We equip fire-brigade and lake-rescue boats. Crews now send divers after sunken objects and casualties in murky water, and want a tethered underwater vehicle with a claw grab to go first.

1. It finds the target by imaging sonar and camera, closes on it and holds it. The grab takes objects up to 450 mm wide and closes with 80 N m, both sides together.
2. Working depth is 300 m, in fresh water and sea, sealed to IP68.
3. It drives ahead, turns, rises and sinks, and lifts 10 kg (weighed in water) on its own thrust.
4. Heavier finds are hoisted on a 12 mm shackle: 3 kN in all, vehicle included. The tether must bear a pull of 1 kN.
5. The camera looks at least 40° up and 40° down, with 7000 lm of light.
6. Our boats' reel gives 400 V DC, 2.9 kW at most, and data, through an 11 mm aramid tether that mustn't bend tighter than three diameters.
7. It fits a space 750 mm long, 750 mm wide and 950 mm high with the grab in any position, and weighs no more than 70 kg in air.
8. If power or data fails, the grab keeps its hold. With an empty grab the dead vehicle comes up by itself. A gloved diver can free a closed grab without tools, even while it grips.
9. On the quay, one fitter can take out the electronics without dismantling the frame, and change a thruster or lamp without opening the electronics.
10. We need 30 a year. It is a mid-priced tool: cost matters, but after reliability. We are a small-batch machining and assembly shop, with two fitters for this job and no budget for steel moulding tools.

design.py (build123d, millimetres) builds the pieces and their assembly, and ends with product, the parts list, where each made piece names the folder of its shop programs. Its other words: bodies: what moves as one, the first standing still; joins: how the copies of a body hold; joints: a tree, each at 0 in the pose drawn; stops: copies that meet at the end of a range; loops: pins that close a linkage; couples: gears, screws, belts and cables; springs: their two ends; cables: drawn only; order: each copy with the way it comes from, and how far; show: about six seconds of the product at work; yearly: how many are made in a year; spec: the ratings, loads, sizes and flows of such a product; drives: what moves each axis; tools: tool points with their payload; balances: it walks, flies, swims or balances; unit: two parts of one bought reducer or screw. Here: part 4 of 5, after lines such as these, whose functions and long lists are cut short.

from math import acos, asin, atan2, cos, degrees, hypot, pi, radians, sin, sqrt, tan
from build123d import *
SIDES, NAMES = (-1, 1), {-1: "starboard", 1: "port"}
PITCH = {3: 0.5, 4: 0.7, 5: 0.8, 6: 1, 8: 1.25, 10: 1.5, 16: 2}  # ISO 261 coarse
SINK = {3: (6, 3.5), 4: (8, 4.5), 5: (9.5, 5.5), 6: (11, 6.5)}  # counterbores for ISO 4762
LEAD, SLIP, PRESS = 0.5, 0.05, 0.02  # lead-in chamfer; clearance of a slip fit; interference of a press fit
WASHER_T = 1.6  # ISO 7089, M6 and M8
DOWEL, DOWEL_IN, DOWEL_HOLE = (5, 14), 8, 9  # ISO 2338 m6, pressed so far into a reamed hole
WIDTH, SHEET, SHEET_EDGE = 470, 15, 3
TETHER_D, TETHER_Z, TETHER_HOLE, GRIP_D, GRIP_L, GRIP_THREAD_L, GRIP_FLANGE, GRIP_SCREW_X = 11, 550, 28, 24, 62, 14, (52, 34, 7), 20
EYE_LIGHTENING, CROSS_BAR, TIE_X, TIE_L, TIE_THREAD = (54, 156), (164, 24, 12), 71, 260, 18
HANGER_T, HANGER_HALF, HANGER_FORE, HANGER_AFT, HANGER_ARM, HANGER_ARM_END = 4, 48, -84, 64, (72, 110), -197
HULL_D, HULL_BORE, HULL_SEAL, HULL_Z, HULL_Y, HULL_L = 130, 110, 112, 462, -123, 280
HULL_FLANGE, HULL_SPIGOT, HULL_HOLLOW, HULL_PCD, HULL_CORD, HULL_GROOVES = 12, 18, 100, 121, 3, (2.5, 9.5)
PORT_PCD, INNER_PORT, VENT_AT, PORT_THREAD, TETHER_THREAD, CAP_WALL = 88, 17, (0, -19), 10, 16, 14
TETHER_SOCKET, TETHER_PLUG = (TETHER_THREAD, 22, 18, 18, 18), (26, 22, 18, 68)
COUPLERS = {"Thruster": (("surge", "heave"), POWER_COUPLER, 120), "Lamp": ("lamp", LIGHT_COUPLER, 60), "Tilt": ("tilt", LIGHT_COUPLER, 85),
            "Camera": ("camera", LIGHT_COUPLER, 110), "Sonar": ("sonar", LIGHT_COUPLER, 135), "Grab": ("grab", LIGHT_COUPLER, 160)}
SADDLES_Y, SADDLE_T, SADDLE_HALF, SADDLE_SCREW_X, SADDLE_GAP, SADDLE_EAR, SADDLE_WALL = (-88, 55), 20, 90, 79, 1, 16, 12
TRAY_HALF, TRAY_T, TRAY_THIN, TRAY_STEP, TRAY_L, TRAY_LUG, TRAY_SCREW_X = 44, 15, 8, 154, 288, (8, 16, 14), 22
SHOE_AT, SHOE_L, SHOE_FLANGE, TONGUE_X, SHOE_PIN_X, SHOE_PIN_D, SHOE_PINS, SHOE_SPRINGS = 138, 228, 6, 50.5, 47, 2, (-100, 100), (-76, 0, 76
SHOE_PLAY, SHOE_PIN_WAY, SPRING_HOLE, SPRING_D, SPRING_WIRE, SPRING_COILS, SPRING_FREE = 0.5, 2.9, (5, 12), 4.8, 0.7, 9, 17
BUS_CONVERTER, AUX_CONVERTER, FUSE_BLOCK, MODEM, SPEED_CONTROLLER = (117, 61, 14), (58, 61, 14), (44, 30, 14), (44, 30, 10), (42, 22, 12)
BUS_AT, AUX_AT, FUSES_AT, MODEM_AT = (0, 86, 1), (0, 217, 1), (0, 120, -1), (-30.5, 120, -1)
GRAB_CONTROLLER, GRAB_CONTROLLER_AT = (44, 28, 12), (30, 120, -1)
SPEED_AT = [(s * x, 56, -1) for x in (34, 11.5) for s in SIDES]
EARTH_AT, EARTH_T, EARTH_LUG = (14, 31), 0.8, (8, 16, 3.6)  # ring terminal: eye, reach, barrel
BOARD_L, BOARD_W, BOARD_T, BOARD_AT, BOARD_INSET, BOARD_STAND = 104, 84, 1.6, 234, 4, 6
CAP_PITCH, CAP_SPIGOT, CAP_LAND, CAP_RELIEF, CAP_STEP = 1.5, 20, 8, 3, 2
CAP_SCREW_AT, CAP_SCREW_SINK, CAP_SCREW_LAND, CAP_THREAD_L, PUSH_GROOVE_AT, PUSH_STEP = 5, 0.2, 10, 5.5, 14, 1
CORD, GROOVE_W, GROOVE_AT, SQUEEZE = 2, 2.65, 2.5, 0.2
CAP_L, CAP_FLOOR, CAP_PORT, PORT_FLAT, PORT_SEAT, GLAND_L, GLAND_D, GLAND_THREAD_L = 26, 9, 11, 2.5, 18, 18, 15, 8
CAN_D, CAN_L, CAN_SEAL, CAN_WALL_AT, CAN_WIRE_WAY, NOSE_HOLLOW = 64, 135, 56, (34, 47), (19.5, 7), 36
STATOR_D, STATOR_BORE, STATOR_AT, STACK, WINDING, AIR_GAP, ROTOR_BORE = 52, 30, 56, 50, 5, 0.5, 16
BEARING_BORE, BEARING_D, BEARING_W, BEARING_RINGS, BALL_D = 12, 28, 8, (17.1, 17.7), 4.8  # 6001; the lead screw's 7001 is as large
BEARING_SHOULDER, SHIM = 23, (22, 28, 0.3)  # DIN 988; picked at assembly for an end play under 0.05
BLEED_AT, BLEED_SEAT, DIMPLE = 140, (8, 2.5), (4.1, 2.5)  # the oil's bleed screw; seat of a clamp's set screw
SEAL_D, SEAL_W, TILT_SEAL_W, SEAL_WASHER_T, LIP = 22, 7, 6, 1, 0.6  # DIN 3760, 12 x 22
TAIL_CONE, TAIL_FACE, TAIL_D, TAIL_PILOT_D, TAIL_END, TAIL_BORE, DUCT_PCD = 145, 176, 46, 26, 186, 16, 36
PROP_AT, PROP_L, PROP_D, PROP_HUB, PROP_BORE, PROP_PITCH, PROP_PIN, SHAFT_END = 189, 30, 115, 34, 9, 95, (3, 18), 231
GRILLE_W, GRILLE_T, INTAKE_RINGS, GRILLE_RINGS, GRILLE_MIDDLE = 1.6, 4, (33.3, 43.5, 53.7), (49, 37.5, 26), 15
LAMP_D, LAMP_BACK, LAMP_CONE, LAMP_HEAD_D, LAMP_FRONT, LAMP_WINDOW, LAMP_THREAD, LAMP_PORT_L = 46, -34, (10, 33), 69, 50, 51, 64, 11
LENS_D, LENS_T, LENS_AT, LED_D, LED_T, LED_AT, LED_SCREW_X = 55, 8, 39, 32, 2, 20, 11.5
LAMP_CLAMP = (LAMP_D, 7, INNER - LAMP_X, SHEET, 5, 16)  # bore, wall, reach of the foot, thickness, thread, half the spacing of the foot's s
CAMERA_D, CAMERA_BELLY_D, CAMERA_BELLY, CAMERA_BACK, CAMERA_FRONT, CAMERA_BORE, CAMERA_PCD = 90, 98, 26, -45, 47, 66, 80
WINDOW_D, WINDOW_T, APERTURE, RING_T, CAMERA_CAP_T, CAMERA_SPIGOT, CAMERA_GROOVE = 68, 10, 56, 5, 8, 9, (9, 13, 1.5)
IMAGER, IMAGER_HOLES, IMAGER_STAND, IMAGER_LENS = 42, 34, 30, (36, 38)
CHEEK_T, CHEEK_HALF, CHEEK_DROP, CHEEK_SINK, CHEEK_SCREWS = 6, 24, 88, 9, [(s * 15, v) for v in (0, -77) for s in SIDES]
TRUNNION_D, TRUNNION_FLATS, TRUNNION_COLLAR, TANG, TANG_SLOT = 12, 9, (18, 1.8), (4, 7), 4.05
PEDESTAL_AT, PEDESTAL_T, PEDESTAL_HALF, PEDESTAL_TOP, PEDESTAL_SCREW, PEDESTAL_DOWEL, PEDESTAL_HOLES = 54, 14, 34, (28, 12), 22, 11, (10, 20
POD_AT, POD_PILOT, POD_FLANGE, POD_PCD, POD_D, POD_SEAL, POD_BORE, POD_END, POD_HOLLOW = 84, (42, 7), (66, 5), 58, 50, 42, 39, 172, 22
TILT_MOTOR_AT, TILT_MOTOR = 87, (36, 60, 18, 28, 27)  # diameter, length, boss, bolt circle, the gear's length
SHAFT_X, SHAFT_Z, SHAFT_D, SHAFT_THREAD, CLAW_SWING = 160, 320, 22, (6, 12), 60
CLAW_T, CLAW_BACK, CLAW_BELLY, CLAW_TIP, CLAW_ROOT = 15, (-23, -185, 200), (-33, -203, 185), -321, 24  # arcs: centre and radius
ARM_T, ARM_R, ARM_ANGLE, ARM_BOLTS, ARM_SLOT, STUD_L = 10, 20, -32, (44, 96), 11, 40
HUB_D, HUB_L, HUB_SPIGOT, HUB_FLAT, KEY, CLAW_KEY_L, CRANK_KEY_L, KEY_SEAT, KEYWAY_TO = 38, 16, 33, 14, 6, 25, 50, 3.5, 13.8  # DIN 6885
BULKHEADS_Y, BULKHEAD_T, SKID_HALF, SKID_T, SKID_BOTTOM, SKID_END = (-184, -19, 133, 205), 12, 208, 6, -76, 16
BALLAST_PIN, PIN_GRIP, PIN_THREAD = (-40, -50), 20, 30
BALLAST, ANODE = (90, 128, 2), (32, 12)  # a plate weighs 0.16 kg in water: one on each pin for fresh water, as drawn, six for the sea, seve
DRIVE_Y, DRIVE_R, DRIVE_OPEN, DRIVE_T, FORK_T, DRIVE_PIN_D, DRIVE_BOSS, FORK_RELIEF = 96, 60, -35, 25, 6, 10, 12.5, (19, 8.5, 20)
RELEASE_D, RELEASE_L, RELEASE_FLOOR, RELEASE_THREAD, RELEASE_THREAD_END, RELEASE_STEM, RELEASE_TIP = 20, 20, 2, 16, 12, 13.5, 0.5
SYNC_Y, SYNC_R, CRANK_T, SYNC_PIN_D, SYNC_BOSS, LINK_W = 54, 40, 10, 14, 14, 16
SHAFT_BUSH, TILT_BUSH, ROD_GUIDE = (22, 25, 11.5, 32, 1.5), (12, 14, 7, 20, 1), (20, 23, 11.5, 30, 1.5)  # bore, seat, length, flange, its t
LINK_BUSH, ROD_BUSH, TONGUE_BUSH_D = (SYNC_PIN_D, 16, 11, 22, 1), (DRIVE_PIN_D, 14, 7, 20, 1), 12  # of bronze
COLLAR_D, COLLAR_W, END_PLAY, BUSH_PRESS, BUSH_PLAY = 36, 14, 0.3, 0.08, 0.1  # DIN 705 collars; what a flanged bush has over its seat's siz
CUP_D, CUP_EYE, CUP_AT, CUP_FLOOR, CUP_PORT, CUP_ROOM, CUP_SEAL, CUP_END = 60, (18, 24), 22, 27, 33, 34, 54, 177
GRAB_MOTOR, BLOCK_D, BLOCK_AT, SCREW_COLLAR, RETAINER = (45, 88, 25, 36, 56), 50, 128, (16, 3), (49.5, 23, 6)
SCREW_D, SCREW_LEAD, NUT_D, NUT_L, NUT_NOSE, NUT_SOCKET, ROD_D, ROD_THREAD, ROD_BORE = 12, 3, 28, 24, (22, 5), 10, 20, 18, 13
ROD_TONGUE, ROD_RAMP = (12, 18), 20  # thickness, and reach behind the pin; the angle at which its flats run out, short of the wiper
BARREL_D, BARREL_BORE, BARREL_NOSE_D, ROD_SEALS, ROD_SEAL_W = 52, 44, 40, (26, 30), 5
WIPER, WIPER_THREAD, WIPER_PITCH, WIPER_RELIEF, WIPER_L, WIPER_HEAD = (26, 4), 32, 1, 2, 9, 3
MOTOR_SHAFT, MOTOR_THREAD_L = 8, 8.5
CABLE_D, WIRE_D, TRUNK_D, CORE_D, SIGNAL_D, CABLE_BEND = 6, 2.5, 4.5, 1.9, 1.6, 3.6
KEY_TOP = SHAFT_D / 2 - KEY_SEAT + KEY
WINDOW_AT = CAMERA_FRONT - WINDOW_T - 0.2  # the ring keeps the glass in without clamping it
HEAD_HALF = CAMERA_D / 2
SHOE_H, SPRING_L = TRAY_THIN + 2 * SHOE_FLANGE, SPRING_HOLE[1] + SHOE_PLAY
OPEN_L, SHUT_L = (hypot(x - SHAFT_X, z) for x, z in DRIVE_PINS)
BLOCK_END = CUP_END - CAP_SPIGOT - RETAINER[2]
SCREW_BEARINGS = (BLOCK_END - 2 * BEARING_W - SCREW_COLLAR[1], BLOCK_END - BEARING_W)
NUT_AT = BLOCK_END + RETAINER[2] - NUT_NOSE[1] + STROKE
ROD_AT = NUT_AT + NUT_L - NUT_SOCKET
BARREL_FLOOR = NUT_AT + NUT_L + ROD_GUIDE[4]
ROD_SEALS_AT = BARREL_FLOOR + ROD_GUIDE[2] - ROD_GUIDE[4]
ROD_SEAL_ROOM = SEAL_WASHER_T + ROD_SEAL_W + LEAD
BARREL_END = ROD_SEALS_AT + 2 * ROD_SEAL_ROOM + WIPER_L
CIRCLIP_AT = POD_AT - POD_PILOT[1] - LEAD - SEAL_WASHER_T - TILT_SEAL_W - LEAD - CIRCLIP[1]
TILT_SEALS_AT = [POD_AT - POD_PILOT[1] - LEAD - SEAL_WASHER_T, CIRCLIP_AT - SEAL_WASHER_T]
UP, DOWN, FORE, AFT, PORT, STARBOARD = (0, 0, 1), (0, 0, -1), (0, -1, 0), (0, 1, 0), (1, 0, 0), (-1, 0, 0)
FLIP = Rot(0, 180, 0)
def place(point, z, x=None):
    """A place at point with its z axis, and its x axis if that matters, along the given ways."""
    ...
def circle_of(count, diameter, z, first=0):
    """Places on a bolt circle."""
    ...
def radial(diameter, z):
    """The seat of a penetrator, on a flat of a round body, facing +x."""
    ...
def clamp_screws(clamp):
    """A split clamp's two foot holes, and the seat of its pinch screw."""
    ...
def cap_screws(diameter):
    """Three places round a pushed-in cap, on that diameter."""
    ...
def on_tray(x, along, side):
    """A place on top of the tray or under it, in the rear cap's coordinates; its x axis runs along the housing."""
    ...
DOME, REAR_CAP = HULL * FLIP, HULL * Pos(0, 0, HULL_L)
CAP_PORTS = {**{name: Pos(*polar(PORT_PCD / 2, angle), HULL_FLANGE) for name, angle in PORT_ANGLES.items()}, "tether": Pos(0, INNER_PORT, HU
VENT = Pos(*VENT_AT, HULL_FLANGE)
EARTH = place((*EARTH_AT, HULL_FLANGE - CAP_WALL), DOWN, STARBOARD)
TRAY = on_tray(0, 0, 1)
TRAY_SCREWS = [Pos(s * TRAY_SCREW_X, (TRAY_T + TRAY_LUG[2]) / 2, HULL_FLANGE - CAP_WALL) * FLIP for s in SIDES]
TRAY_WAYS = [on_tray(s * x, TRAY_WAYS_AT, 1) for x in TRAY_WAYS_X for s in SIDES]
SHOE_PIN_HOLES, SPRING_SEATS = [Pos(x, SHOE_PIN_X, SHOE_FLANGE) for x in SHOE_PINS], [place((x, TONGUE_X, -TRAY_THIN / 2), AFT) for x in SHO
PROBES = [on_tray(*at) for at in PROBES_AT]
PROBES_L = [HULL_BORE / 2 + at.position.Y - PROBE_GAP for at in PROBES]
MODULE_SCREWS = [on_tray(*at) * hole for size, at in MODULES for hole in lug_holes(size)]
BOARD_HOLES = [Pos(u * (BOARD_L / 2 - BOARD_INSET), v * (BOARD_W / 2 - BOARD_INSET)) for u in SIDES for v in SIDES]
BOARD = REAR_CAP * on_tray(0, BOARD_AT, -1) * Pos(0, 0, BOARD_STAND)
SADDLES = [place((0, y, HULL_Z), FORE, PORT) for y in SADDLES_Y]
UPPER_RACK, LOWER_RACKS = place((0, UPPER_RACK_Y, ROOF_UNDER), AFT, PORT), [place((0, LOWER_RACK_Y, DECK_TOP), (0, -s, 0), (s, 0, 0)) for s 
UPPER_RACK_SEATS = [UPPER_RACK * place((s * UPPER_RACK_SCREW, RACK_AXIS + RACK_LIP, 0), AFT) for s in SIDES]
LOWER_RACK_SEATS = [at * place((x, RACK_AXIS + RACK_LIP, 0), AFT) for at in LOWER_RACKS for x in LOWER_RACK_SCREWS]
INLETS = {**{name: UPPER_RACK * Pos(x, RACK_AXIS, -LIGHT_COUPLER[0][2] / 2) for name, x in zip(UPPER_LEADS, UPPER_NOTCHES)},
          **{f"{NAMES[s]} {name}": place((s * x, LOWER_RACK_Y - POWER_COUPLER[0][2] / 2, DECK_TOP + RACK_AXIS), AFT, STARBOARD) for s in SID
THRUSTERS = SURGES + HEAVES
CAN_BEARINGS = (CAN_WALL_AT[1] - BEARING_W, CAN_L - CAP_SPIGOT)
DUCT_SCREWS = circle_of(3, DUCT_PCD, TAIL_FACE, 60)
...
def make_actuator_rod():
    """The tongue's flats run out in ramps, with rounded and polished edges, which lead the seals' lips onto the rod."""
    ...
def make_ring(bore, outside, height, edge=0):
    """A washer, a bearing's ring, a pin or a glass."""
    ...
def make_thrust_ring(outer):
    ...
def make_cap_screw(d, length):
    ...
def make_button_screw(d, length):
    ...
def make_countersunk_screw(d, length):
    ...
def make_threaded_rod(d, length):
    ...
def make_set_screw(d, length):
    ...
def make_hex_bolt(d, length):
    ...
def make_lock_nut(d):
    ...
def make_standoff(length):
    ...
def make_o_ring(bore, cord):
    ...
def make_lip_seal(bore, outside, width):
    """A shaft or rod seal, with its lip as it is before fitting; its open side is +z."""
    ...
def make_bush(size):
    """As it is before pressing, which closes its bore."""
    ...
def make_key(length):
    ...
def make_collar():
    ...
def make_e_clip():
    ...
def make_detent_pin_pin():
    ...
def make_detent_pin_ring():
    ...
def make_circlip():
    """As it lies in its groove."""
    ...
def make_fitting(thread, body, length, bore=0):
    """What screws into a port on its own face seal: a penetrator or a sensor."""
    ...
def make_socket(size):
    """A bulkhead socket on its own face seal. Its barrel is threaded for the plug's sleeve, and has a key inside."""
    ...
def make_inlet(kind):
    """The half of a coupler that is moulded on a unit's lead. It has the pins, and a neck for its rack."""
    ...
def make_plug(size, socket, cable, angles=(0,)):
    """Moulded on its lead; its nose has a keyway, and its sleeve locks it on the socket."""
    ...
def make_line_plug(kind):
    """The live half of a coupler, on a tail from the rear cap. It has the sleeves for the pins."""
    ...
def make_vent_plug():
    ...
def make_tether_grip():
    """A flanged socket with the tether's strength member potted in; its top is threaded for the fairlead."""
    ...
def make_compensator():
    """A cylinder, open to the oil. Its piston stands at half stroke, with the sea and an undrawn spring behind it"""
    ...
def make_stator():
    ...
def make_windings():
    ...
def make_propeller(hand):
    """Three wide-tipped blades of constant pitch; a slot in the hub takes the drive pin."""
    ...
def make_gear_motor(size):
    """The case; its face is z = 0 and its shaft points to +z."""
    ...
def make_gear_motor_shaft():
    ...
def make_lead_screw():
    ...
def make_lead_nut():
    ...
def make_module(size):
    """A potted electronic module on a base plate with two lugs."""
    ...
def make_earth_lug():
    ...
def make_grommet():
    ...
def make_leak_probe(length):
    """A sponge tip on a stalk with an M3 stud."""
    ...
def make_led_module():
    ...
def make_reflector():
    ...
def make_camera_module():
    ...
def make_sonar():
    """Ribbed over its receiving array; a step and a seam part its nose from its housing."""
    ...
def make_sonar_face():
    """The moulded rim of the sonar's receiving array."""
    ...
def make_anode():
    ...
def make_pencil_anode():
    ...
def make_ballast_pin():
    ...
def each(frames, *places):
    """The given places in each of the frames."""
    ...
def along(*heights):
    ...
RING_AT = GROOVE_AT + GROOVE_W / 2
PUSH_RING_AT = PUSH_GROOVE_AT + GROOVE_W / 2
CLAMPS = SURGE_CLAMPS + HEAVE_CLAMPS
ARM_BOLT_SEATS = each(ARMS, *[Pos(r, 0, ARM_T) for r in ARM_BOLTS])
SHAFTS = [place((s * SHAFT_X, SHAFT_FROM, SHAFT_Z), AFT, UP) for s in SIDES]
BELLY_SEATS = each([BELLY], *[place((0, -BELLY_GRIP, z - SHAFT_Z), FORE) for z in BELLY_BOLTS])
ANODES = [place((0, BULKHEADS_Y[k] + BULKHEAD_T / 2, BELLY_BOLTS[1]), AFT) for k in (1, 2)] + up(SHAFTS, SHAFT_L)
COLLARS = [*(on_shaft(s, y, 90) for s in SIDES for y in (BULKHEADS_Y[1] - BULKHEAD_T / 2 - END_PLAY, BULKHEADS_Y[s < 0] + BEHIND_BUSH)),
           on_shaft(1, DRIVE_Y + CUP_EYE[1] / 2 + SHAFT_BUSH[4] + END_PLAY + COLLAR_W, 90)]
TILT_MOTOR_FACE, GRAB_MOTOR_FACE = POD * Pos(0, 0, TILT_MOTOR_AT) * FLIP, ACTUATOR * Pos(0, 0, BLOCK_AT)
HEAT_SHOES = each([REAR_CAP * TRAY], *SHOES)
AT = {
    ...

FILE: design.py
    "Upper rack": [UPPER_RACK], "Lower rack": LOWER_RACKS, "Rack screw": UPPER_RACK_SEATS + LOWER_RACK_SEATS,
    **{f"{kind} {half}": [at for lead, at in INLETS.items() if lead.endswith(leads)] for kind, (leads, *_) in COUPLERS.items() for half in ("inlet", "plug")},
    "Depth sensor": [REAR_CAP * CAP_PORTS["depth"]], "Vent plug": [REAR_CAP * VENT],
    "Earth lock washer": [REAR_CAP * EARTH], "Earth lug": up([REAR_CAP * EARTH], EARTH_T), "Earth screw": up([REAR_CAP * EARTH], 2 * EARTH_T),
    "Tray": [REAR_CAP * TRAY], "Grommet": each([REAR_CAP], *TRAY_WAYS), "Fuse block": [REAR_CAP * on_tray(*FUSES_AT)],
    "Tray screw": each([REAR_CAP], *up(TRAY_SCREWS, TRAY_LUG[0])), "Module screw": each([REAR_CAP], *MODULE_SCREWS),
    "Heat shoe": HEAT_SHOES, "Shoe pin": each(HEAT_SHOES, *up(SHOE_PIN_HOLES, -SHOE_H)), "Shoe spring": each(HEAT_SHOES, *up(SPRING_SEATS, -SPRING_HOLE[1])),
    "Grab controller": [REAR_CAP * on_tray(*GRAB_CONTROLLER_AT)],
    "Bus converter": [REAR_CAP * on_tray(*BUS_AT)], "Auxiliary converter": [REAR_CAP * on_tray(*AUX_AT)], "Modem": [REAR_CAP * on_tray(*MODEM_AT)],
    "Speed controller": [REAR_CAP * on_tray(*at) for at in SPEED_AT], "Leak probe": [REAR_CAP * PROBES[0]], "Fore leak probe": [REAR_CAP * PROBES[1]],
    "Controller board": [BOARD], "Board standoff": each([BOARD], *up(BOARD_HOLES, -BOARD_STAND)), "Board screw": each([BOARD], *up(BOARD_HOLES, BOARD_T)),
    "Saddle": SADDLES, "Saddle cap": SADDLES,
    "Saddle washer": SADDLE_SEATS, "Saddle screw": up(SADDLE_SEATS, WASHER_T),
    "Saddle cap screw": [Pos(s * SADDLE_SCREW_X, y, HULL_Z + SADDLE_GAP + SADDLE_EAR) for y in SADDLES_Y for s in SIDES],

    "Thruster can": THRUSTERS, "Thruster nose": THRUSTERS, "Thruster tail": THRUSTERS, "Thruster shaft": THRUSTERS, "Duct": THRUSTERS,
    "Stator": up(THRUSTERS, STATOR_AT), "Windings": up(THRUSTERS, STATOR_AT), "Rotor": up(THRUSTERS, STATOR_AT),
    "Nose bearing inner": up(THRUSTERS, CAN_BEARINGS[0]), "Nose bearing outer": up(THRUSTERS, CAN_BEARINGS[0]),
    "Tail bearing inner": up(THRUSTERS, CAN_BEARINGS[1]), "Tail bearing outer": up(THRUSTERS, CAN_BEARINGS[1]),
    "Tail shim": up(THRUSTERS, CAN_BEARINGS[1] + BEARING_W), "Compensator": each(THRUSTERS, COMPENSATOR_FACE), "Clamp set screw": each(CLAMPS, CLAMP_SET_SCREW),
    "Nose O-ring": up(THRUSTERS, PUSH_RING_AT), "Tail O-ring": up(THRUSTERS, CAN_L - RING_AT), "Thruster seal": each(up(THRUSTERS, TAIL_END - LEAD), FLIP),  # its spring is in the oil
    "Nose screw": each(THRUSTERS, *up(cap_screws(CAN_D), -CAP_SCREW_SINK)), "Bleed screw": up(each(THRUSTERS, BLEED), -BLEED_SEAT[1]), "Thruster anode": each(THRUSTERS, NOSE_ANODE),
    "Thruster penetrator": each(THRUSTERS, radial(CAN_D, -CAP_PORT)), "Duct screw": each(THRUSTERS, *up(DUCT_SCREWS, TAIL_END - TAIL_FACE - SINK[4][1])),
    "Drive dowel": each(THRUSTERS, place((-PROP_PIN[1] / 2, 0, PROP_AT + PROP_PIN[0]), PORT)), "Propeller nut": up(THRUSTERS, PROP_AT + PROP_L),
    "Right-hand propeller": up(THRUSTERS[::2], PROP_AT), "Left-hand propeller": up(THRUSTERS[1::2], PROP_AT),
    "Duct grille": THRUSTERS, "Grille screw": each(THRUSTERS, *up(GRILLE_SCREWS, GRILLE_T)),
    "Thruster clamp": CLAMPS, "Thruster pinch screw": each(CLAMPS, BAND_SCREW),
    "Surge mount screw": up(ROOF_SEATS[4:], WASHER_T), "Heave mount screw": up(HEAVE_FEET, HANGER_T),

    "Lamp body": LAMPS, "Lamp bezel": LAMPS, "Reflector": LAMPS, "LED module": up(LAMPS, LED_AT), "LED screw": each(LAMPS, *up(LED_SCREWS, LED_T)),
    "Lamp lens": up(LAMPS, LENS_AT), "Lens O-ring": up(LAMPS, LENS_AT + 4.5 - GROOVE_W / 2), "Lamp penetrator": each(up(LAMPS, LAMP_BACK), FLIP),
    "Lamp anode": each(LAMPS, LAMP_ANODE), "Lamp clamp": LAMP_CLAMPS, "Lamp pinch screw": each(LAMP_CLAMPS, clamp_screws(LAMP_CLAMP)[1]), "Lamp mount screw": up(foot_screws(LAMP_CLAMPS, LAMP_CLAMP), SHEET - SINK[5][1]),

    "Camera body": [CAMERA], "Window": up([CAMERA], WINDOW_AT), "Window O-ring": up([CAMERA], WINDOW_AT + 6 - GROOVE_W / 2),
    "Window ring": up([CAMERA], CAMERA_FRONT), "Ring screw": each([CAMERA], *up(RING_SCREWS, RING_T)),
    "Camera cap": [CAMERA_CAP], "Camera O-ring": up([CAMERA_CAP], -RING_AT), "Camera cap screw": each([CAMERA_CAP], *up(RING_SCREWS, CAMERA_CAP_T - CAMERA_FRONT)),
    "Camera penetrator": up([CAMERA_CAP], CAMERA_CAP_T), "Camera standoff": each(each([CAMERA_CAP], *IMAGER_POSTS), FLIP),
    "Camera module": up([CAMERA], CAMERA_BACK + CAMERA_SPIGOT + IMAGER_STAND), "Camera screw": up(each(each([CAMERA_CAP], *IMAGER_POSTS), FLIP), IMAGER_STAND + BOARD_T),
    "Sonar": [HEAD], "Sonar face": [HEAD], "Cheek": up(TILT_AXES, HEAD_HALF), "Cheek screw": up(CAMERA_SEATS + SONAR_SEATS, CHEEK_T),
    "Drive trunnion": TILT_AXES[:1], "Idle trunnion": TILT_AXES[1:], "Drive pedestal": TILT_AXES[:1], "Idle pedestal": TILT_AXES[1:],
    "Tilt bush": each(up(TILT_AXES, PEDESTAL_AT), FLIP), "Tilt seal": each(each([POD], *along(*TILT_SEALS_AT)), FLIP), "Tilt seal washer": each([POD], *along(*TILT_SEALS_AT)),
    "Pedestal washer": PEDESTAL_SEATS, "Pedestal screw": up(PEDESTAL_SEATS, WASHER_T), "Pedestal dowel": up(DECK_DOWELS, -DOWEL_IN), "Seal circlip": up([POD], CIRCLIP_AT),
    "Camera anode": [CAMERA_CAP * CAMERA_ANODE], "Pedestal anode": [at * seat for at, seat in zip(TILT_AXES, PEDESTAL_ANODES)],
    "Tilt pod": [POD], "Pod screw": each([POD], *up(POD_SCREWS, POD_FLANGE[1])), "Pilot O-ring": up([POD], POD_AT - POD_PILOT[1] + 2 + GROOVE_W / 2),
    "Pod cap": [POD_CAP], "Pod O-ring": up([POD_CAP], PUSH_RING_AT), "Pod penetrator": [POD_CAP * radial(POD_D, -CAP_PORT)],
    "Pod cap screw": each([POD_CAP], *up(cap_screws(POD_D), -CAP_SCREW_SINK)),
    "Tilt motor": [TILT_MOTOR_FACE], "Tilt motor shaft": [TILT_MOTOR_FACE],
    "Tilt motor screw": each([TILT_MOTOR_FACE], *circle_of(4, TILT_MOTOR[3], TILT_MOTOR_AT - POD_AT + POD_PILOT[1] - SINK[3][1], 45)),

    "Bulkhead": BULKHEADS, "Shaft bush": each(BULKHEADS, *[Pos(s * SHAFT_X, 0, -BULKHEAD_T / 2) * FLIP for s in SIDES]),
    "Skid side": [place((s * (SKID_HALF + SKID_T / 2), 0, SHAFT_Z), PORT, AFT) for s in SIDES],
    "Skid screw": up([frame * at for s in SIDES for frame in BULKHEADS for at in skid_screws(s)], SKID_T),
    "Skid dowel": up([frame * skid_dowel(s) for s in SIDES for frame in BULKHEADS], -DOWEL_IN), "Skid washer": SKID_SEATS, "Deck screw": up(SKID_SEATS, WASHER_T),
    "Ballast": [place((s * (SKID_HALF - BALLAST[2] / 2), 0, SHAFT_Z), PORT, AFT) for s in SIDES],
    "Ballast pin": [place((s * (SKID_HALF + SKID_T), BALLAST_PIN[0], SHAFT_Z + BALLAST_PIN[1]), (s, 0, 0), UP) for s in SIDES],
    "Ballast nut": [place((s * (SKID_HALF - BALLAST[2]), BALLAST_PIN[0], SHAFT_Z + BALLAST_PIN[1]), (-s, 0, 0)) for s in SIDES],
    "Belly block": [BELLY], "Keel block": [KEEL], "Belly washer": BELLY_SEATS + KEEL_SEATS, "Belly screw": up(BELLY_SEATS + KEEL_SEATS, WASHER_T),
    "Trim block": TRIMS, "Trim washer": TRIM_SEATS, "Trim screw": up(TRIM_SEATS, WASHER_T),
    "Anode": ANODES, "Anode screw": up(ANODES, ANODE[1] - SINK[6][1]),
    "Starboard shaft": SHAFTS[:1], "Port shaft": SHAFTS[1:],
    "Collar": COLLARS, "Collar screw": each(COLLARS, COLLAR_SCREW * Pos(0, 0, 8 - (COLLAR_D - SHAFT_D + SLIP) / 2)),
    "Claw": CLAWS, "Claw arm": each(up(ARMS[:3], ARM_T), Rot(180, 0, 0)) + ARMS[3:], "Claw washer": ARM_BOLT_SEATS, "Claw bolt": up(ARM_BOLT_SEATS[::2], 2),
    "Claw stud": up(ARM_BOLT_SEATS[1::2], STUD_L - ARM_T - CLAW_T), "Claw nut": up(ARM_BOLT_SEATS[1::2], 2), "Claw key": CLAW_KEYS, "Hub": HUBS,
    "Crank key": CRANK_KEYS, "Drive hub": CRANK_HUBS[:1], "Crank hub": CRANK_HUBS[1:], "Hub set screw": up(each(HUBS, HUB_SET_SCREW), KEY_TOP + 5 - HUB_D / 2),
    "Crank set screw": up(each(CRANK_HUBS, HUB_SET_SCREW), KEY_TOP + 5 - HUB_D / 2),
    "Sync crank": SYNC_CRANKS, "Sync link": [SYNC_LINK], "Sync pin": SYNC_PINS, "Link bush": each(up(SYNC_PINS, CRANK_T + LINK_BUSH[4]), FLIP),
    "Sync clip": each(up(SYNC_PINS, CRANK_T + LINK_BUSH[2] + END_PLAY + SLIP), Rot(0, 0, 180)), "Drive cheek": each([DRIVE_CRANK], *along(DRIVE_T / 2 - FORK_T, -DRIVE_T / 2)),
    "Fork spacer": up([DRIVE_CRANK], FORK_T - DRIVE_T / 2), "Rod bush": [DRIVE_CRANK * place((DRIVE_R, 0, -DRIVE_T / 2), DOWN)],
    "Release sleeve": [RELEASE], "Drive pin": [RELEASE], "Release wing": up([place(RELEASE.position, FORE, UP)], RELEASE_L + LEAD), "Lock pin": [RELEASE * LOCK], "Lock ring": [RELEASE * LOCK],
    "Tongue bush": [ACTUATOR * place((0, -ROD_TONGUE[0] / 2, OPEN_L), AFT)],

    "Actuator cup": [ACTUATOR], "Eye bush": [ACTUATOR * place((0, s * CUP_EYE[1] / 2, 0), (0, s, 0)) for s in SIDES], "Cup penetrator": [ACTUATOR * radial(CUP_D, CUP_PORT)],
    "Grab motor": [GRAB_MOTOR_FACE], "Grab motor shaft": [GRAB_MOTOR_FACE], "Bearing block": [ACTUATOR], "Bearing retainer": up([ACTUATOR], BLOCK_END),
    "Block screw": each([ACTUATOR], *up(BLOCK_SCREWS, RETAINER[2])), "Lead screw": [ACTUATOR], "Lead nut": up([ACTUATOR], NUT_AT),
    "Thrust bearing inner": each([ACTUATOR], *along(*SCREW_BEARINGS)), "Thrust bearing outer": each([ACTUATOR], *along(*SCREW_BEARINGS)),
    "Actuator barrel": [ACTUATOR], "Barrel O-ring": up([ACTUATOR], CUP_END - RING_AT), "Rod guide": each(up([ACTUATOR], BARREL_FLOOR), FLIP),
    "Thrust shim": up([ACTUATOR], SCREW_BEARINGS[0] - SHIM[2]), "Cup anode": [ACTUATOR * CUP_ANODE],
    "Inner seal washer": up([ACTUATOR], ROD_SEALS_AT), "Inner rod seal": up([ACTUATOR], ROD_SEALS_AT + SEAL_WASHER_T),
    "Rod seal washer": up([ACTUATOR], ROD_SEALS_AT + ROD_SEAL_ROOM), "Rod seal": up([ACTUATOR], ROD_SEALS_AT + ROD_SEAL_ROOM + SEAL_WASHER_T),
    "Wiper nut": up([ACTUATOR], BARREL_END), "Rod wiper": up([ACTUATOR], BARREL_END + WIPER_HEAD - WIPER[1]), "Actuator rod": up([ACTUATOR], ROD_AT),
}


def copies(name, piece):
    return [at * piece for at in AT[name]]


def ring_bore(seal_d, cord=CORD):
    """Bore of the O-ring in a spigot's groove."""
    return seal_d - 2 * cord + LEAD


if __name__ == "__main__":
    penetrator = make_fitting(PORT_THREAD, GLAND_D, GLAND_L, CABLE_D + 0.2)
    pencil, dowel = make_pencil_anode(), make_ring(0, *DOWEL, LEAD)
    inner_ring, outer_ring = make_ring(BEARING_BORE, BEARING_RINGS[0], BEARING_W), make_ring(BEARING_RINGS[1], BEARING_D, BEARING_W, 0.3)
    assembly = Compound(children=[
        *copies("Starboard plate", make_starboard_plate()),  # Starboard plate
        *copies("Port plate", make_port_plate()),  # Port plate
        *copies("Lower deck", make_lower_deck()),  # Lower deck
        *copies("Upper deck", make_upper_deck()),  # Upper deck
        *copies("Frame screw", make_cap_screw(6, 25)),  # Frame screw
        *copies("Float", make_float()),  # Float
        *copies("Float washer", make_ring(8.4, 34, 2)),  # Float washer
        *copies("Float bolt", make_hex_bolt(8, 170)),  # Float bolt
        *copies("Deck washer", make_ring(8.4, 16, WASHER_T)),  # Deck washer
        *copies("Float nut", make_lock_nut(8)),  # Float nut
        *copies("Lifting eye", make_lifting_eye()),  # Lifting eye
        *copies("Hanger plate", make_hanger_plate()),  # Hanger plate
        *copies("Roof washer", make_ring(6.4, 12, WASHER_T)),  # Roof washer
        *copies("Hanger screw", make_cap_screw(6, 20)),  # Hanger screw
        *copies("Hanger nut", make_lock_nut(6)),  # Hanger nut
        *copies("Cross bar", make_cross_bar()),  # Cross bar
        *copies("Tie rod", make_threaded_rod(6, TIE_L)),  # Tie rod
        *copies("Tie washer", make_ring(6.4, 12, WASHER_T)),  # Tie washer
        *copies("Tie nut", make_lock_nut(6)),  # Tie nut
        *copies("Stay foot", make_stay_foot()),  # Stay foot
        *copies("Stay", make_stay()),  # Stay
        *copies("Foot screw", make_cap_screw(6, 30)),  # Foot screw
        *copies("Head screw", make_cap_screw(6, 25)),  # Head screw
        *copies("Head nut", make_lock_nut(6)),  # Head nut
        *copies("Stay screw", make_cap_screw(6, 16)),  # Stay screw
        *copies("Stay nut", make_lock_nut(6)),  # Stay nut
        *copies("Hull tube", make_hull_tube()),  # Hull tube
        *copies("Dome", make_dome()),  # Dome
        *copies("Rear cap", make_rear_cap()),  # Rear cap
        *copies("Hull screw", make_cap_screw(4, 20)),  # Hull screw
        *copies("Hull O-ring", make_o_ring(ring_bore(HULL_SEAL, HULL_CORD), HULL_CORD)),  # Hull O-ring
        *copies("Hull penetrator", penetrator),  # Hull penetrator
        *copies("Thruster inlet", make_inlet("Thruster")),  # Thruster inlet
        *copies("Thruster plug", make_line_plug("Thruster")),  # Thruster plug
        *copies("Lamp inlet", make_inlet("Lamp")),  # Lamp inlet
        *copies("Lamp plug", make_line_plug("Lamp")),  # Lamp plug
        *copies("Tilt inlet", make_inlet("Tilt")),  # Tilt inlet
        *copies("Tilt plug", make_line_plug("Tilt")),  # Tilt plug
        *copies("Camera inlet", make_inlet("Camera")),  # Camera inlet
        *copies("Camera plug", make_line_plug("Camera")),  # Camera plug
        *copies("Sonar inlet", make_inlet("Sonar")),  # Sonar inlet
        *copies("Sonar plug", make_line_plug("Sonar")),  # Sonar plug
        *copies("Grab inlet", make_inlet("Grab")),  # Grab inlet
        *copies("Grab plug", make_line_plug("Grab")),  # Grab plug
        *copies("Upper rack", make_upper_rack()),  # Upper rack
        *copies("Lower rack", make_lower_rack()),  # Lower rack
        *copies("Rack screw", make_cap_screw(6, 40)),  # Rack screw
        *copies("Tether socket", make_socket(TETHER_SOCKET)),  # Tether socket
        *copies("Tether plug", make_plug(TETHER_PLUG, TETHER_SOCKET, TETHER_D)),  # Tether plug

        *copies("Tether grip", make_tether_grip()),  # Tether grip
        *copies("Tether yoke", make_tether_yoke()),  # Tether yoke
        *copies("Yoke screw", make_cap_screw(6, 30)),  # Yoke screw
        *copies("Fairlead", make_fairlead()),  # Fairlead
        *copies("Grip screw", make_cap_screw(6, 16)),  # Grip screw
        *copies("Hull anode", pencil),  # Hull anode
        *copies("Depth sensor", make_fitting(PORT_THREAD, GLAND_D, 12)),  # Depth sensor
        *copies("Vent plug", make_vent_plug()),  # Vent plug
        *copies("Earth lock washer", make_ring(4.3, 8, EARTH_T)),  # Earth lock washer
        *copies("Earth lug", make_earth_lug()),  # Earth lug
        *copies("Earth screw", make_cap_screw(4, 8)),  # Earth screw
        *copies("Tray", make_tray()),  # Tray
        *copies("Heat shoe", make_heat_shoe()),  # Heat shoe
        *copies("Shoe spring", make_ring(SPRING_D - 2 * SPRING_WIRE, SPRING_D, SPRING_L)),  # Shoe spring
        *copies("Shoe pin", make_ring(0, SHOE_PIN_D, SHOE_H, 0.2)),  # Shoe pin
        *copies("Grommet", make_grommet()),  # Grommet
        *copies("Tray screw", make_cap_screw(5, 16)),  # Tray screw
        *copies("Bus converter", make_module(BUS_CONVERTER)),  # Bus converter
        *copies("Auxiliary converter", make_module(AUX_CONVERTER)),  # Auxiliary converter
        *copies("Fuse block", make_module(FUSE_BLOCK)),  # Fuse block
        *copies("Modem", make_module(MODEM)),  # Modem
        *copies("Speed controller", make_module(SPEED_CONTROLLER)),  # Speed controller
        *copies("Grab controller", make_module(GRAB_CONTROLLER)),  # Grab controller
        *copies("Leak probe", make_leak_probe(PROBES_L[0])),  # Leak probe
        *copies("Fore leak probe", make_leak_probe(PROBES_L[1])),  # Fore leak probe
        *copies("Module screw", make_cap_screw(3, 6)),  # Module screw
        *copies("Controller board", make_controller_board()),  # Controller board
        *copies("Board standoff", make_standoff(BOARD_STAND)),  # Board standoff
        *copies("Board screw", make_cap_screw(3, 6)),  # Board screw
        *copies("Saddle", make_saddle()),  # Saddle
        *copies("Saddle cap", make_saddle_cap()),  # Saddle cap
        *copies("Saddle washer", make_ring(6.4, 12, WASHER_T)),  # Saddle washer
        *copies("Saddle screw", make_cap_screw(6, 30)),  # Saddle screw
        *copies("Saddle cap screw", make_cap_screw(6, 30)),  # Saddle cap screw
        *copies("Thruster can", make_thruster_can()),  # Thruster can
        *copies("Thruster nose", make_thruster_nose()),  # Thruster nose
        *copies("Thruster tail", make_thruster_tail()),  # Thruster tail
        *copies("Thruster shaft", make_thruster_shaft()),  # Thruster shaft
        *copies("Stator", make_stator()),  # Stator
        *copies("Windings", make_windings()),  # Windings
        *copies("Rotor", make_ring(ROTOR_BORE, STATOR_BORE - 2 * AIR_GAP, STACK)),  # Rotor
        *copies("Nose bearing inner", inner_ring),  # Nose bearing inner
        *copies("Nose bearing outer", outer_ring),  # Nose bearing outer
        *copies("Tail bearing inner", inner_ring),  # Tail bearing inner
        *copies("Tail bearing outer", outer_ring),  # Tail bearing outer
        *copies("Nose O-ring", make_o_ring(ring_bore(CAN_SEAL), CORD)),  # Nose O-ring
        *copies("Tail O-ring", make_o_ring(ring_bore(CAN_SEAL), CORD)),  # Tail O-ring
        *copies("Tail shim", make_ring(*SHIM)),  # Tail shim
        *copies("Thruster seal", make_lip_seal(BEARING_BORE, SEAL_D, SEAL_W)),  # Thruster seal
        *copies("Compensator", make_compensator()),  # Compensator
        *copies("Bleed screw", make_button_screw(4, 6)),  # Bleed screw
        *copies("Nose screw", make_countersunk_screw(3, 8)),  # Nose screw
        *copies("Thruster anode", pencil),  # Thruster anode
        *copies("Thruster penetrator", penetrator),  # Thruster penetrator
        *copies("Duct", make_duct()),  # Duct
        *copies("Duct screw", make_cap_screw(4, 12)),  # Duct screw
        *copies("Drive dowel", make_ring(0, *PROP_PIN)),  # Drive dowel
        *copies("Right-hand propeller", make_propeller(1)),  # Right-hand propeller
        *copies("Left-hand propeller", make_propeller(-1)),  # Left-hand propeller
        *copies("Propeller nut", make_lock_nut(8)),  # Propeller nut
        *copies("Duct grille", make_duct_grille()),  # Duct grille
        *copies("Grille screw", make_cap_screw(3, 12)),  # Grille screw
        *copies("Thruster clamp", make_thruster_clamp()),  # Thruster clamp
        *copies("Thruster pinch screw", make_cap_screw(5, 20)),  # Thruster pinch screw
        *copies("Clamp set screw", make_set_screw(4, 6)),  # Clamp set screw
        *copies("Surge mount screw", make_cap_screw(6, 25)),  # Surge mount screw
        *copies("Heave mount screw", make_cap_screw(6, 20)),  # Heave mount screw
        *copies("Lamp body", make_lamp_body()),  # Lamp body
        *copies("Lamp bezel", make_lamp_bezel()),  # Lamp bezel
        *copies("LED module", make_led_module()),  # LED module
        *copies("LED screw", make_cap_screw(3, 6)),  # LED screw
        *copies("Reflector", make_reflector()),  # Reflector
        *copies("Lamp lens", make_ring(0, LENS_D - SLIP, LENS_T)),  # Lamp lens
        *copies("Lens O-ring", make_o_ring(LENS_D - LEAD, CORD)),  # Lens O-ring
        *copies("Lamp penetrator", penetrator),  # Lamp penetrator
        *copies("Lamp anode", pencil),  # Lamp anode
        *copies("Lamp clamp", make_lamp_clamp()),  # Lamp clamp
        *copies("Lamp pinch screw", make_cap_screw(5, 30)),  # Lamp pinch screw
        *copies("Lamp mount screw", make_cap_screw(5, 20)),  # Lamp mount screw
        *copies("Camera body", make_camera_body()),  # Camera body
        *copies("Window", make_ring(0, WINDOW_D - SLIP, WINDOW_T)),  # Window
        *copies("Window O-ring", make_o_ring(WINDOW_D - LEAD, CORD)),  # Window O-ring
        *copies("Window ring", make_window_ring()),  # Window ring
        *copies("Ring screw", make_button_screw(4, 12)),  # Ring screw
        *copies("Camera cap", make_camera_cap()),  # Camera cap
        *copies("Camera O-ring", make_o_ring(ring_bore(CAMERA_BORE), CORD)),  # Camera O-ring
        *copies("Camera cap screw", make_cap_screw(4, 16)),  # Camera cap screw
        *copies("Camera penetrator", penetrator),  # Camera penetrator
        *copies("Camera anode", pencil),  # Camera anode
        *copies("Camera standoff", make_standoff(IMAGER_STAND)),  # Camera standoff
        *copies("Camera module", make_camera_module()),  # Camera module
        *copies("Camera screw", make_cap_screw(3, 6)),  # Camera screw
        *copies("Sonar", make_sonar()),  # Sonar
        *copies("Sonar face", make_sonar_face()),  # Sonar face
        *copies("Cheek", make_cheek()),  # Cheek
        *copies("Cheek screw", make_countersunk_screw(4, 12)),  # Cheek screw
        *copies("Drive trunnion", make_drive_trunnion()),  # Drive trunnion
        *copies("Idle trunnion", make_idle_trunnion()),  # Idle trunnion
        *copies("Drive pedestal", make_drive_pedestal()),  # Drive pedestal
        *copies("Idle pedestal", make_idle_pedestal()),  # Idle pedestal
        *copies("Tilt bush", make_bush(TILT_BUSH)),  # Tilt bush
        *copies("Tilt seal", make_lip_seal(TRUNNION_D - SLIP, SEAL_D, TILT_SEAL_W)),  # Tilt seal
        *copies("Tilt seal washer", make_ring(TRUNNION_D + 0.4, SEAL_D - 0.1, SEAL_WASHER_T)),  # Tilt seal washer
        *copies("Seal circlip", make_circlip()),  # Seal circlip
        *copies("Pedestal dowel", dowel),  # Pedestal dowel
        *copies("Pedestal anode", pencil),  # Pedestal anode
        *copies("Pedestal washer", make_ring(6.4, 12, WASHER_T)),  # Pedestal washer
        *copies("Pedestal screw", make_cap_screw(6, 25)),  # Pedestal screw
        *copies("Tilt pod", make_tilt_pod()),  # Tilt pod
        *copies("Pod screw", make_cap_screw(4, 12)),  # Pod screw
        *copies("Pilot O-ring", make_o_ring(ring_bore(POD_PILOT[0]), CORD)),  # Pilot O-ring
        *copies("Pod cap", make_pod_cap()),  # Pod cap
        *copies("Pod cap screw", make_countersunk_screw(3, 8)),  # Pod cap screw
        *copies("Pod O-ring", make_o_ring(ring_bore(POD_SEAL), CORD)),  # Pod O-ring
        *copies("Pod penetrator", penetrator),  # Pod penetrator
        *copies("Tilt motor", make_gear_motor(TILT_MOTOR)),  # Tilt motor
        *copies("Tilt motor shaft", make_gear_motor_shaft()),  # Tilt motor shaft
        *copies("Tilt motor screw", make_cap_screw(3, 12)),  # Tilt motor screw
        *copies("Bulkhead", make_bulkhead()),  # Bulkhead
        *copies("Shaft bush", make_bush(SHAFT_BUSH)),  # Shaft bush
        *copies("Skid side", make_skid_side()),  # Skid side
        *copies("Skid dowel", dowel),  # Skid dowel
        *copies("Skid screw", make_button_screw(6, 16)),  # Skid screw
        *copies("Skid washer", make_ring(6.4, 12, WASHER_T)),  # Skid washer
        *copies("Deck screw", make_cap_screw(6, 30)),  # Deck screw
        *copies("Ballast", make_ballast()),  # Ballast
        *copies("Ballast pin", make_ballast_pin()),  # Ballast pin
        *copies("Ballast nut", make_lock_nut(6)),  # Ballast nut
        *copies("Belly block", make_belly_block()),  # Belly block
        *copies("Keel block", make_keel_block()),  # Keel block
        *copies("Belly washer", make_ring(6.4, 12, WASHER_T)),  # Belly washer
        *copies("Belly screw", make_cap_screw(6, 45)),  # Belly screw
        *copies("Trim block", make_trim_block()),  # Trim block
        *copies("Trim washer", make_ring(6.4, 12, WASHER_T)),  # Trim washer
        *copies("Trim screw", make_cap_screw(6, 45)),  # Trim screw
        *copies("Anode", make_anode()),  # Anode
        *copies("Anode screw", make_cap_screw(6, 16)),  # Anode screw
        *copies("Starboard shaft", make_starboard_shaft()),  # Starboard shaft
        *copies("Port shaft", make_port_shaft()),  # Port shaft
        *copies("Collar", make_collar()),  # Collar
        *copies("Collar screw", make_set_screw(6, 8)),  # Collar screw
        *copies("Claw", make_claw()),  # Claw
        *copies("Claw arm", make_claw_arm()),  # Claw arm
        *copies("Claw washer", make_ring(10.5, 20, 2)),  # Claw washer
        *copies("Claw bolt", make_hex_bolt(10, 25)),  # Claw bolt
        *copies("Claw stud", make_threaded_rod(10, STUD_L)),  # Claw stud
        *copies("Claw nut", make_lock_nut(10)),  # Claw nut
        *copies("Claw key", make_key(CLAW_KEY_L)),  # Claw key
        *copies("Crank key", make_key(CRANK_KEY_L)),  # Crank key
        *copies("Hub", make_hub()),  # Hub
        *copies("Hub set screw", make_set_screw(5, 5)),  # Hub set screw
        *copies("Drive hub", make_drive_hub()),  # Drive hub
        *copies("Crank hub", make_crank_hub()),  # Crank hub
        *copies("Crank set screw", make_set_screw(5, 5)),  # Crank set screw
        *copies("Sync crank", make_sync_crank()),  # Sync crank
        *copies("Sync link", make_sync_link()),  # Sync link
        *copies("Sync pin", make_sync_pin()),  # Sync pin
        *copies("Link bush", make_bush(LINK_BUSH)),  # Link bush
        *copies("Sync clip", make_e_clip()),  # Sync clip
        *copies("Drive cheek", make_drive_cheek()),  # Drive cheek
        *copies("Fork spacer", make_fork_spacer()),  # Fork spacer
        *copies("Drive pin", make_drive_pin()),  # Drive pin
        *copies("Release wing", make_release_wing()),  # Release wing
        *copies("Release sleeve", make_release_sleeve()),  # Release sleeve
        *copies("Lock pin", make_detent_pin_pin()),  # Lock pin
        *copies("Lock ring", make_detent_pin_ring()),  # Lock ring
        *copies("Actuator cup", make_actuator_cup()),  # Actuator cup
        *copies("Eye bush", make_bush(SHAFT_BUSH)),  # Eye bush
        *copies("Cup penetrator", penetrator),  # Cup penetrator
        *copies("Cup anode", pencil),  # Cup anode
        *copies("Grab motor", make_gear_motor(GRAB_MOTOR)),  # Grab motor
        *copies("Grab motor shaft", make_gear_motor_shaft()),  # Grab motor shaft
        *copies("Bearing block", make_bearing_block()),  # Bearing block
        *copies("Bearing retainer", make_bearing_retainer()),  # Bearing retainer
        *copies("Block screw", make_cap_screw(3, 35)),  # Block screw
        *copies("Lead screw", make_lead_screw()),  # Lead screw
        *copies("Lead nut", make_lead_nut()),  # Lead nut
        *copies("Thrust shim", make_ring(*SHIM)),  # Thrust shim
        *copies("Thrust bearing inner", make_thrust_ring(False)),  # Thrust bearing inner
        *copies("Thrust bearing outer", make_thrust_ring(True)),  # Thrust bearing outer
        *copies("Actuator barrel", make_actuator_barrel()),  # Actuator barrel
        *copies("Barrel O-ring", make_o_ring(ring_bore(CUP_SEAL), CORD)),  # Barrel O-ring
        *copies("Rod guide", make_bush(ROD_GUIDE)),  # Rod guide
        *copies("Inner seal washer", make_ring(ROD_D + 0.4, ROD_SEALS[0] - 0.1, SEAL_WASHER_T)),  # Inner seal washer
        *copies("Inner rod seal", make_lip_seal(ROD_D - SLIP, ROD_SEALS[0], ROD_SEAL_W)),  # Inner rod seal
        *copies("Rod seal washer", make_ring(ROD_D + 0.4, ROD_SEALS[1] - 0.1, SEAL_WASHER_T)),  # Rod seal washer
        *copies("Rod seal", make_lip_seal(ROD_D - SLIP, ROD_SEALS[1], ROD_SEAL_W)),  # Rod seal
        *copies("Wiper nut", make_wiper_nut()),  # Wiper nut
        *copies("Rod wiper", make_lip_seal(ROD_D - SLIP, *WIPER)),  # Rod wiper
        *copies("Actuator rod", make_actuator_rod()),  # Actuator rod
        *copies("Rod bush", make_bush(ROD_BUSH)),  # Rod bush
        *copies("Tongue bush", make_ring(DRIVE_PIN_D, TONGUE_BUSH_D + 2 * PRESS, ROD_TONGUE[0], 0.3)),  # Tongue bush
    ])


# ================================================================ the product
WHITE, YELLOW = "#f2f2f4 plastic", "#f2b114 plastic"
STEEL, ANODISED, ACETAL = ("stainless steel 316", "stainless steel"), ("aluminium 6061-T6", "black anodised"), ("acetal (POM)", "black plastic")
THRUSTER_MOTOR = "frameless brushless motor 52 x 50, 48 V 12 A, 1.6 N m at 3000 rpm"
TILT_DRIVE = "planetary gear motor 36 x 60 with flat motor, 24 V 0.4 A, 264:1, 5 rpm, 3 N m, absolute encoder"
GRAB_DRIVE = "planetary gear motor 45 x 88, 32:1, 150 rpm, 3.3 N m, with brushless flat motor 24 V 3.2 A and Hall sensors"
SCREW_SET = "lead screw Tr12x3 with machined end and bronze nut"
DETENT_PIN = "detent pin 5 x 20 with ring, stainless, 12 kN double shear"
SONAR = "multibeam imaging sonar 750 kHz, 24 V 20 W"
THRUSTER_NAMES = ["starboard surge", "port surge", "starboard heave", "port heave"]


def made(folder, material, finish, **more):
    return {"folder": folder, "material": material, "finish": finish, **more}


def unit(name, finish, grams, **more):
    return {"bought": name, "finish": finish, "grams": grams, **more}


def a4(name, **more):
    return {"bought": name, "material": "stainless steel 316", "finish": "stainless steel", **more}


def o_ring(bore, cord=CORD):
    return {"bought": f"ORING {bore:g}x{cord:g}", "material": "rubber NBR"}


def bush(size):
    return unit("flanged plain bush {} x {} x {}, flange {}, plastic".format(*size), "dark grey plastic", round(size[0] * size[2] / 90, 1), material="bearing plastic")


def bronze_bush(size, grams):
    return unit("flanged plain bush {} x {} x {}, flange {}, bronze with graphite".format(*size), "bronze", grams, material="bronze")


def thread(male, d, start, end, pitch=CAP_PITCH):
    return {"male": male, "d": d, "pitch": pitch, "from": [0, 0, start], "to": [0, 0, end]}


def cap_thread(male, seal_d, z, way):
    start, end = (CAP_LAND + CAP_RELIEF, CAP_SPIGOT) if male else (CAP_LAND + 1, CAP_SPIGOT + 1)
    return thread(male, seal_d - CAP_STEP, z + way * start, z + way * end)


def tapped_in(places, d, depth=MOTOR_THREAD_L):
    return [{"male": False, "d": d, "pitch": PITCH[d], "from": point(at), "to": point(at, 0, 0, -depth)} for at in places]


def fitting(name, d, grams):
    return a4(name, grams=grams, threads=[thread(True, d, 0, -GLAND_THREAD_L, PITCH[d])])


def socket(name, size, grams):
    d, _, high, barrel, long = size
    return a4(name, grams=grams, threads=[thread(True, d, 0, -GLAND_THREAD_L, PITCH[d]), thread(True, barrel, high + long, high + 1, 1)])


def plug(name, socket, grams):
    _, _, high, barrel, long = socket
    return unit(name, "black plastic", grams, material="polyurethane and acetal", threads=[thread(False, barrel, high + 1, high + long, 1)])


def coupler(kind, poles, grams):
    _, (size, _), angle = COUPLERS[kind]
    (_, _, high, barrel, long), rating = size, f"{poles}, 60 bar, keys at 0 and {angle} degrees, moulded on 6 mm cable"
    return {f"{kind} inlet": unit(f"in-line subsea connector M{barrel}, {rating}", "black rubber", grams, material="polyurethane rubber", threads=[thread(True, barrel, high + long, high + 1, 1)]),
            f"{kind} plug": plug(f"in-line subsea plug with locking sleeve M{barrel}, {rating}", size, grams)}


def leak_probe(length):
    return unit(f"leak probe 5 V on a stalk of {length:g} with an M3 stud", "blue plastic", 2, threads=[thread(True, 3, 0, -4, PITCH[3])])


def standoff(length):
    return unit(f"brass pillar M3, {length} long, with a stud of 6", "brass", round(0.2 * length, 1), material="brass",
                threads=[thread(True, 3, 0, -6, PITCH[3]), thread(False, 3, length, length - min(length - 0.5, 8), PITCH[3])])


def point(at, *local):
    """A point of a place, in the product."""
    return [round(v, 3) for v in (at * Pos(*local or (0, 0, 0))).position]


def way(at, local=UP):
    """A direction of a place, in the product."""
    return [round(v, 6) for v in (at * Pos(*local)).position - at.position]


def of(name, k=0, shares=1):
    """Names of a piece's copies, or of the k-th of several equal shares of them."""
    count = len(AT[name]) // shares
    return [f"{name}-{k * count + i + 1}" for i in range(count)]


def pairs(first, second, kind):
    """Joins each copy of first to the copy of second that it belongs to."""
    a, b = of(first), of(second)
    return [[copy, b[i * len(b) // len(a)], kind] for i, copy in enumerate(a)]


def put(name, k=0, shares=1, side=UP, travel=50, also=()):
    """Steps that bring these copies in, each from that side of its own place; also: other parts of the same bought unit."""
    steps = []
    for copy in of(name, k, shares):
        number = copy.rpartition("-")[2]
        step = {"put": [copy, *(f"{part}-{number}" for part in also)], "from": way(AT[name][int(number) - 1], side), "travel": travel}
        if steps and steps[-1]["from"] == step["from"]:
            steps[-1]["put"] += step["put"]
        else:
            steps.append(step)
    return steps


def group(name, steps, side, travel):
    """Builds a group aside, and brings it in from side."""
    return [{"group": name, "steps": steps}, {"put": [f"@{name}"], "from": list(side), "travel": travel}]


def thruster_steps(k):
    name, at = THRUSTER_NAMES[k], THRUSTERS[k]
    own = lambda piece, **how: put(piece, k, 4, **how)
    return [
        *own("Thruster can"), *own("Stator", travel=100, also=["Windings"]),
        *group(f"{name} rotor", [*own("Thruster shaft"), *own("Rotor", side=DOWN, travel=80), *own("Nose bearing inner", side=DOWN, also=["Nose bearing outer"]),
                                 *own("Tail bearing inner", travel=130, also=["Tail bearing outer"])], way(at), 110),
        *group(f"{name} tail", [*own("Thruster tail"), *own("Thruster seal", side=DOWN), *own("Tail O-ring", side=DOWN), *own("Tail shim", side=DOWN)], way(at), 130),
        *own("Thruster clamp", side=UP if way(CLAMPS[k]) == way(at, DOWN) else DOWN, travel=110), *own("Clamp set screw"), *own("Thruster pinch screw"),
        *group(f"{name} nose", [*own("Thruster nose"), *own("Nose O-ring"), *own("Thruster penetrator")], way(at, DOWN), 40),
        *own("Nose screw"), *own("Compensator", travel=60), *own("Bleed screw"),
        *own("Drive dowel"), *own("Duct", travel=70), *own("Duct screw"),
        *put(("Right-hand propeller", "Left-hand propeller")[k % 2], k // 2, 2, travel=60), *own("Propeller nut"),
        *own("Duct grille"), *own("Grille screw")]


def lamp_steps(k):
    own = lambda piece, **how: put(piece, k, 2, **how)
    return [*own("Lamp body"), *own("Lamp penetrator"), *own("LED module"), *own("LED screw"), *own("Reflector"), *own("Lens O-ring"), *own("Lamp lens"), *own("Lamp bezel"),
            *own("Lamp anode"), *own("Lamp clamp", side=UP if k == 0 else DOWN, travel=70), *own("Lamp pinch screw")]


def side_steps(k):
    s = SIDES[k]
    return group(("starboard side", "port side")[k], [*put(("Starboard plate", "Port plate")[k]), *group(f"lamp {k + 1}", lamp_steps(k), (-s, 0, 0), 40),
                                                      *put("Lamp mount screw", k, 2)], (s, 0, 0), 150)


def bulkhead_steps(k):
    return [*put("Bulkhead", k, 4), *put("Shaft bush", k, 4)]


def collar_steps(k, side):
    return [*put("Collar", k, 5, side, 230), *put("Collar screw", k, 5)]


def claw_steps(k, side):
    """The k-th claw of each row: welded to its hub, bolted up, and slid over its key."""
    steps = []
    for row in (0, 1):
        arm = 3 * row + k
        built = [*put("Hub", arm, 6), *put("Claw arm", arm, 6, (DOWN, UP)[row]), *put("Claw", arm, 6, side=PORT), *put("Claw stud", arm, 6), *put("Claw washer", arm, 6),
                 *put("Claw bolt", arm, 6), *put("Claw nut", arm, 6)]
        steps += [*put("Claw key", arm, 6), *group(f"claw {arm + 1}", built, side, 220), *put("Hub set screw", arm, 6)]
    return steps


def stay_nuts(k):
    """Brought in from the side, behind the lower or the upper ends of the stays."""
    return [{"put": [nut], "path": [[0, 14, 0], [s * 200, 0, 0]]} for s, nut in zip(SIDES, of("Stay nut", k, 2))]


ACTUATOR_STEPS = [
    *put("Actuator cup"), *put("Eye bush"), *put("Cup penetrator"), *put("Cup anode"),
    *group("screw drive", [
        *put("Bearing block"), *put("Grab motor", side=DOWN, also=["Grab motor shaft"]), *put("Thrust shim"),
        *group("screw", [*put("Lead screw"), *put("Thrust bearing inner", 0, 2, DOWN, also=["Thrust bearing outer"]),
                         *put("Thrust bearing inner", 1, 2, travel=100, also=["Thrust bearing outer"])], ROD_WAY, 40),
        *put("Bearing retainer", travel=90), *put("Block screw", travel=90), *put("Lead nut"), *put("Actuator rod"), *put("Tongue bush")], ROD_WAY, 140),
    *group("barrel", [*put("Actuator barrel"), *put("Rod guide", travel=110), *put("Inner seal washer"), *put("Inner rod seal"), *put("Rod seal washer"),
                      *put("Rod seal"), *put("Wiper nut"), *put("Rod wiper"), *put("Barrel O-ring", side=DOWN)], ROD_WAY, 230)]
DRIVE_STEPS = [
    *put("Sync link"), *put("Link bush"),
    *group("starboard cranks", [*put("Drive hub"), *put("Sync crank", 0, 2), *put("Sync pin", 0, 2, DOWN), *put("Drive cheek", 0, 2, DOWN), *put("Fork spacer", side=DOWN),
                                *put("Drive cheek", 1, 2, DOWN), *put("Rod bush"), *put("Release sleeve")], AFT, 30),
    *group("port crank", [*put("Crank hub"), *put("Sync crank", 1, 2, DOWN), *put("Sync pin", 1, 2, DOWN)], AFT, 50), *put("Sync clip", side=STARBOARD),
    *group("actuator", ACTUATOR_STEPS, way(ACTUATOR, STARBOARD), 120), *group("release", [*put("Drive pin"), *put("Release wing")], FORE, 50),
    *put("Lock pin", also=["Lock ring"])]
SKID_STEPS = [
    *bulkhead_steps(1), *put("Anode", 0, 4), *put("Anode screw", 0, 4), *put("Starboard shaft", travel=200), *put("Port shaft", travel=200),
    *collar_steps(0, UP), *collar_steps(2, UP), *claw_steps(0, FORE), *collar_steps(3, UP), *group("front bulkhead", bulkhead_steps(0), FORE, 40),
    *collar_steps(1, DOWN), *claw_steps(1, AFT),
    *put("Crank key"), *group("grab drive", DRIVE_STEPS, AFT, 200), *put("Crank set screw"), *collar_steps(4, DOWN),
    *group("third bulkhead", [*bulkhead_steps(2), *put("Anode", 1, 4), *put("Anode screw", 1, 4)], AFT, 110), *claw_steps(2, AFT),
    *group("rear bulkhead", bulkhead_steps(3), AFT, 40), *put("Anode", 1, 2), *put("Anode screw", 1, 2),
    *put("Skid side", side=AFT, travel=150), *put("Skid dowel"), *put("Skid screw"), *put("Ballast", side=AFT, travel=150), *put("Ballast pin"), *put("Ballast nut"),
    *put("Belly block", side=FORE), *put("Belly washer", 0, 2, travel=60), *put("Belly screw", 0, 2, travel=100)]
HULL_STEPS = [
    *put("Hull tube"), *group("dome", [*put("Dome"), *put("Hull O-ring", 1, 4, DOWN), *put("Hull O-ring", 0, 4, DOWN)], FORE, 40), *put("Hull screw", 0, 2, travel=80),
    *group("electronics", [
        *put("Rear cap"), *put("Hull O-ring", 2, 4, DOWN), *put("Hull O-ring", 3, 4, DOWN), *put("Hull penetrator"), *put("Tether socket"), *put("Depth sensor"), *put("Vent plug"),
        *put("Earth lock washer"), *put("Earth lug"), *put("Earth screw"), *put("Tray", side=PORT), *put("Tray screw", travel=20), *put("Grommet"),
        *put("Shoe spring"), *put("Heat shoe", side=AFT), *put("Shoe pin"), *put("Grab controller"),
        *put("Bus converter"), *put("Auxiliary converter"), *put("Fuse block"), *put("Modem"), *put("Speed controller"), *put("Module screw"),
        *put("Leak probe"), *put("Fore leak probe"), *put("Board standoff"), *put("Controller board"), *put("Board screw")], AFT, 320),
    *put("Hull screw", 1, 2), *put("Hull anode")]
HEAD_STEPS = [
    *put("Camera body"), *put("Window O-ring"), *put("Window"), *put("Window ring"), *put("Ring screw"),
    *group("imager", [*put("Camera cap"), *put("Camera O-ring", side=DOWN), *put("Camera penetrator"), *put("Camera standoff"), *put("Camera module"), *put("Camera screw")],
           way(CAMERA_CAP), 100), *put("Camera cap screw"), *put("Camera anode"),
    *put("Cheek"), *put("Cheek screw", 0, 2), *put("Sonar", side=DOWN, also=["Sonar face"]), *put("Cheek screw", 1, 2), *put("Drive trunnion"), *put("Idle trunnion"),
    *group("idle side", [*put("Idle pedestal"), *put("Tilt bush", 1, 2)], PORT, 40),
    *group("drive side", [*put("Drive pedestal"), *put("Tilt bush", 0, 2), *put("Tilt seal", 1, 2, DOWN), *put("Tilt seal washer", 1, 2), *put("Seal circlip"),
                          *put("Tilt seal", 0, 2, DOWN), *put("Tilt seal washer", 0, 2)], STARBOARD, 50),
    *group("tilt drive", [*put("Tilt pod"), *put("Pilot O-ring", side=DOWN), *put("Tilt motor", side=DOWN, travel=110, also=["Tilt motor shaft"]), *put("Tilt motor screw"),
                          *group("pod cap", [*put("Pod cap"), *put("Pod O-ring"), *put("Pod penetrator")], STARBOARD, 40), *put("Pod cap screw")], STARBOARD, 40),
    *put("Pod screw"), *put("Pedestal dowel"), *put("Pedestal anode")]
ROOF_STEPS = [
    *put("Upper deck"), *group("hanger", [*put("Hanger plate"), *put("Lifting eye", side=AFT)], DOWN, 270), *put("Roof washer"), *put("Hanger screw"), *put("Hanger nut"),
    *put("Tether yoke"), *put("Yoke screw"), *put("Upper rack", side=AFT), *put("Rack screw", 0, 3),
    *put("Cross bar", side=PORT, travel=200), *put("Stay foot", 1, 2), *put("Head screw"), *put("Head nut"), *group("head", HEAD_STEPS, UP, 140), *put("Pedestal washer"), *put("Pedestal screw"),
    *[step for k in (2, 3) for step in group(THRUSTER_NAMES[k], thruster_steps(k), way(THRUSTERS[k], STARBOARD), 160)], *put("Heave mount screw"),
    *[step for k in (0, 1) for step in group(THRUSTER_NAMES[k], thruster_steps(k), DOWN, 60)], *put("Surge mount screw"), *put("Thruster anode", travel=20), *put("Tie rod", side=DOWN),
    *put("Float", travel=260), *put("Float washer", travel=60), *put("Float bolt", travel=200), *put("Deck washer"), *put("Float nut")]
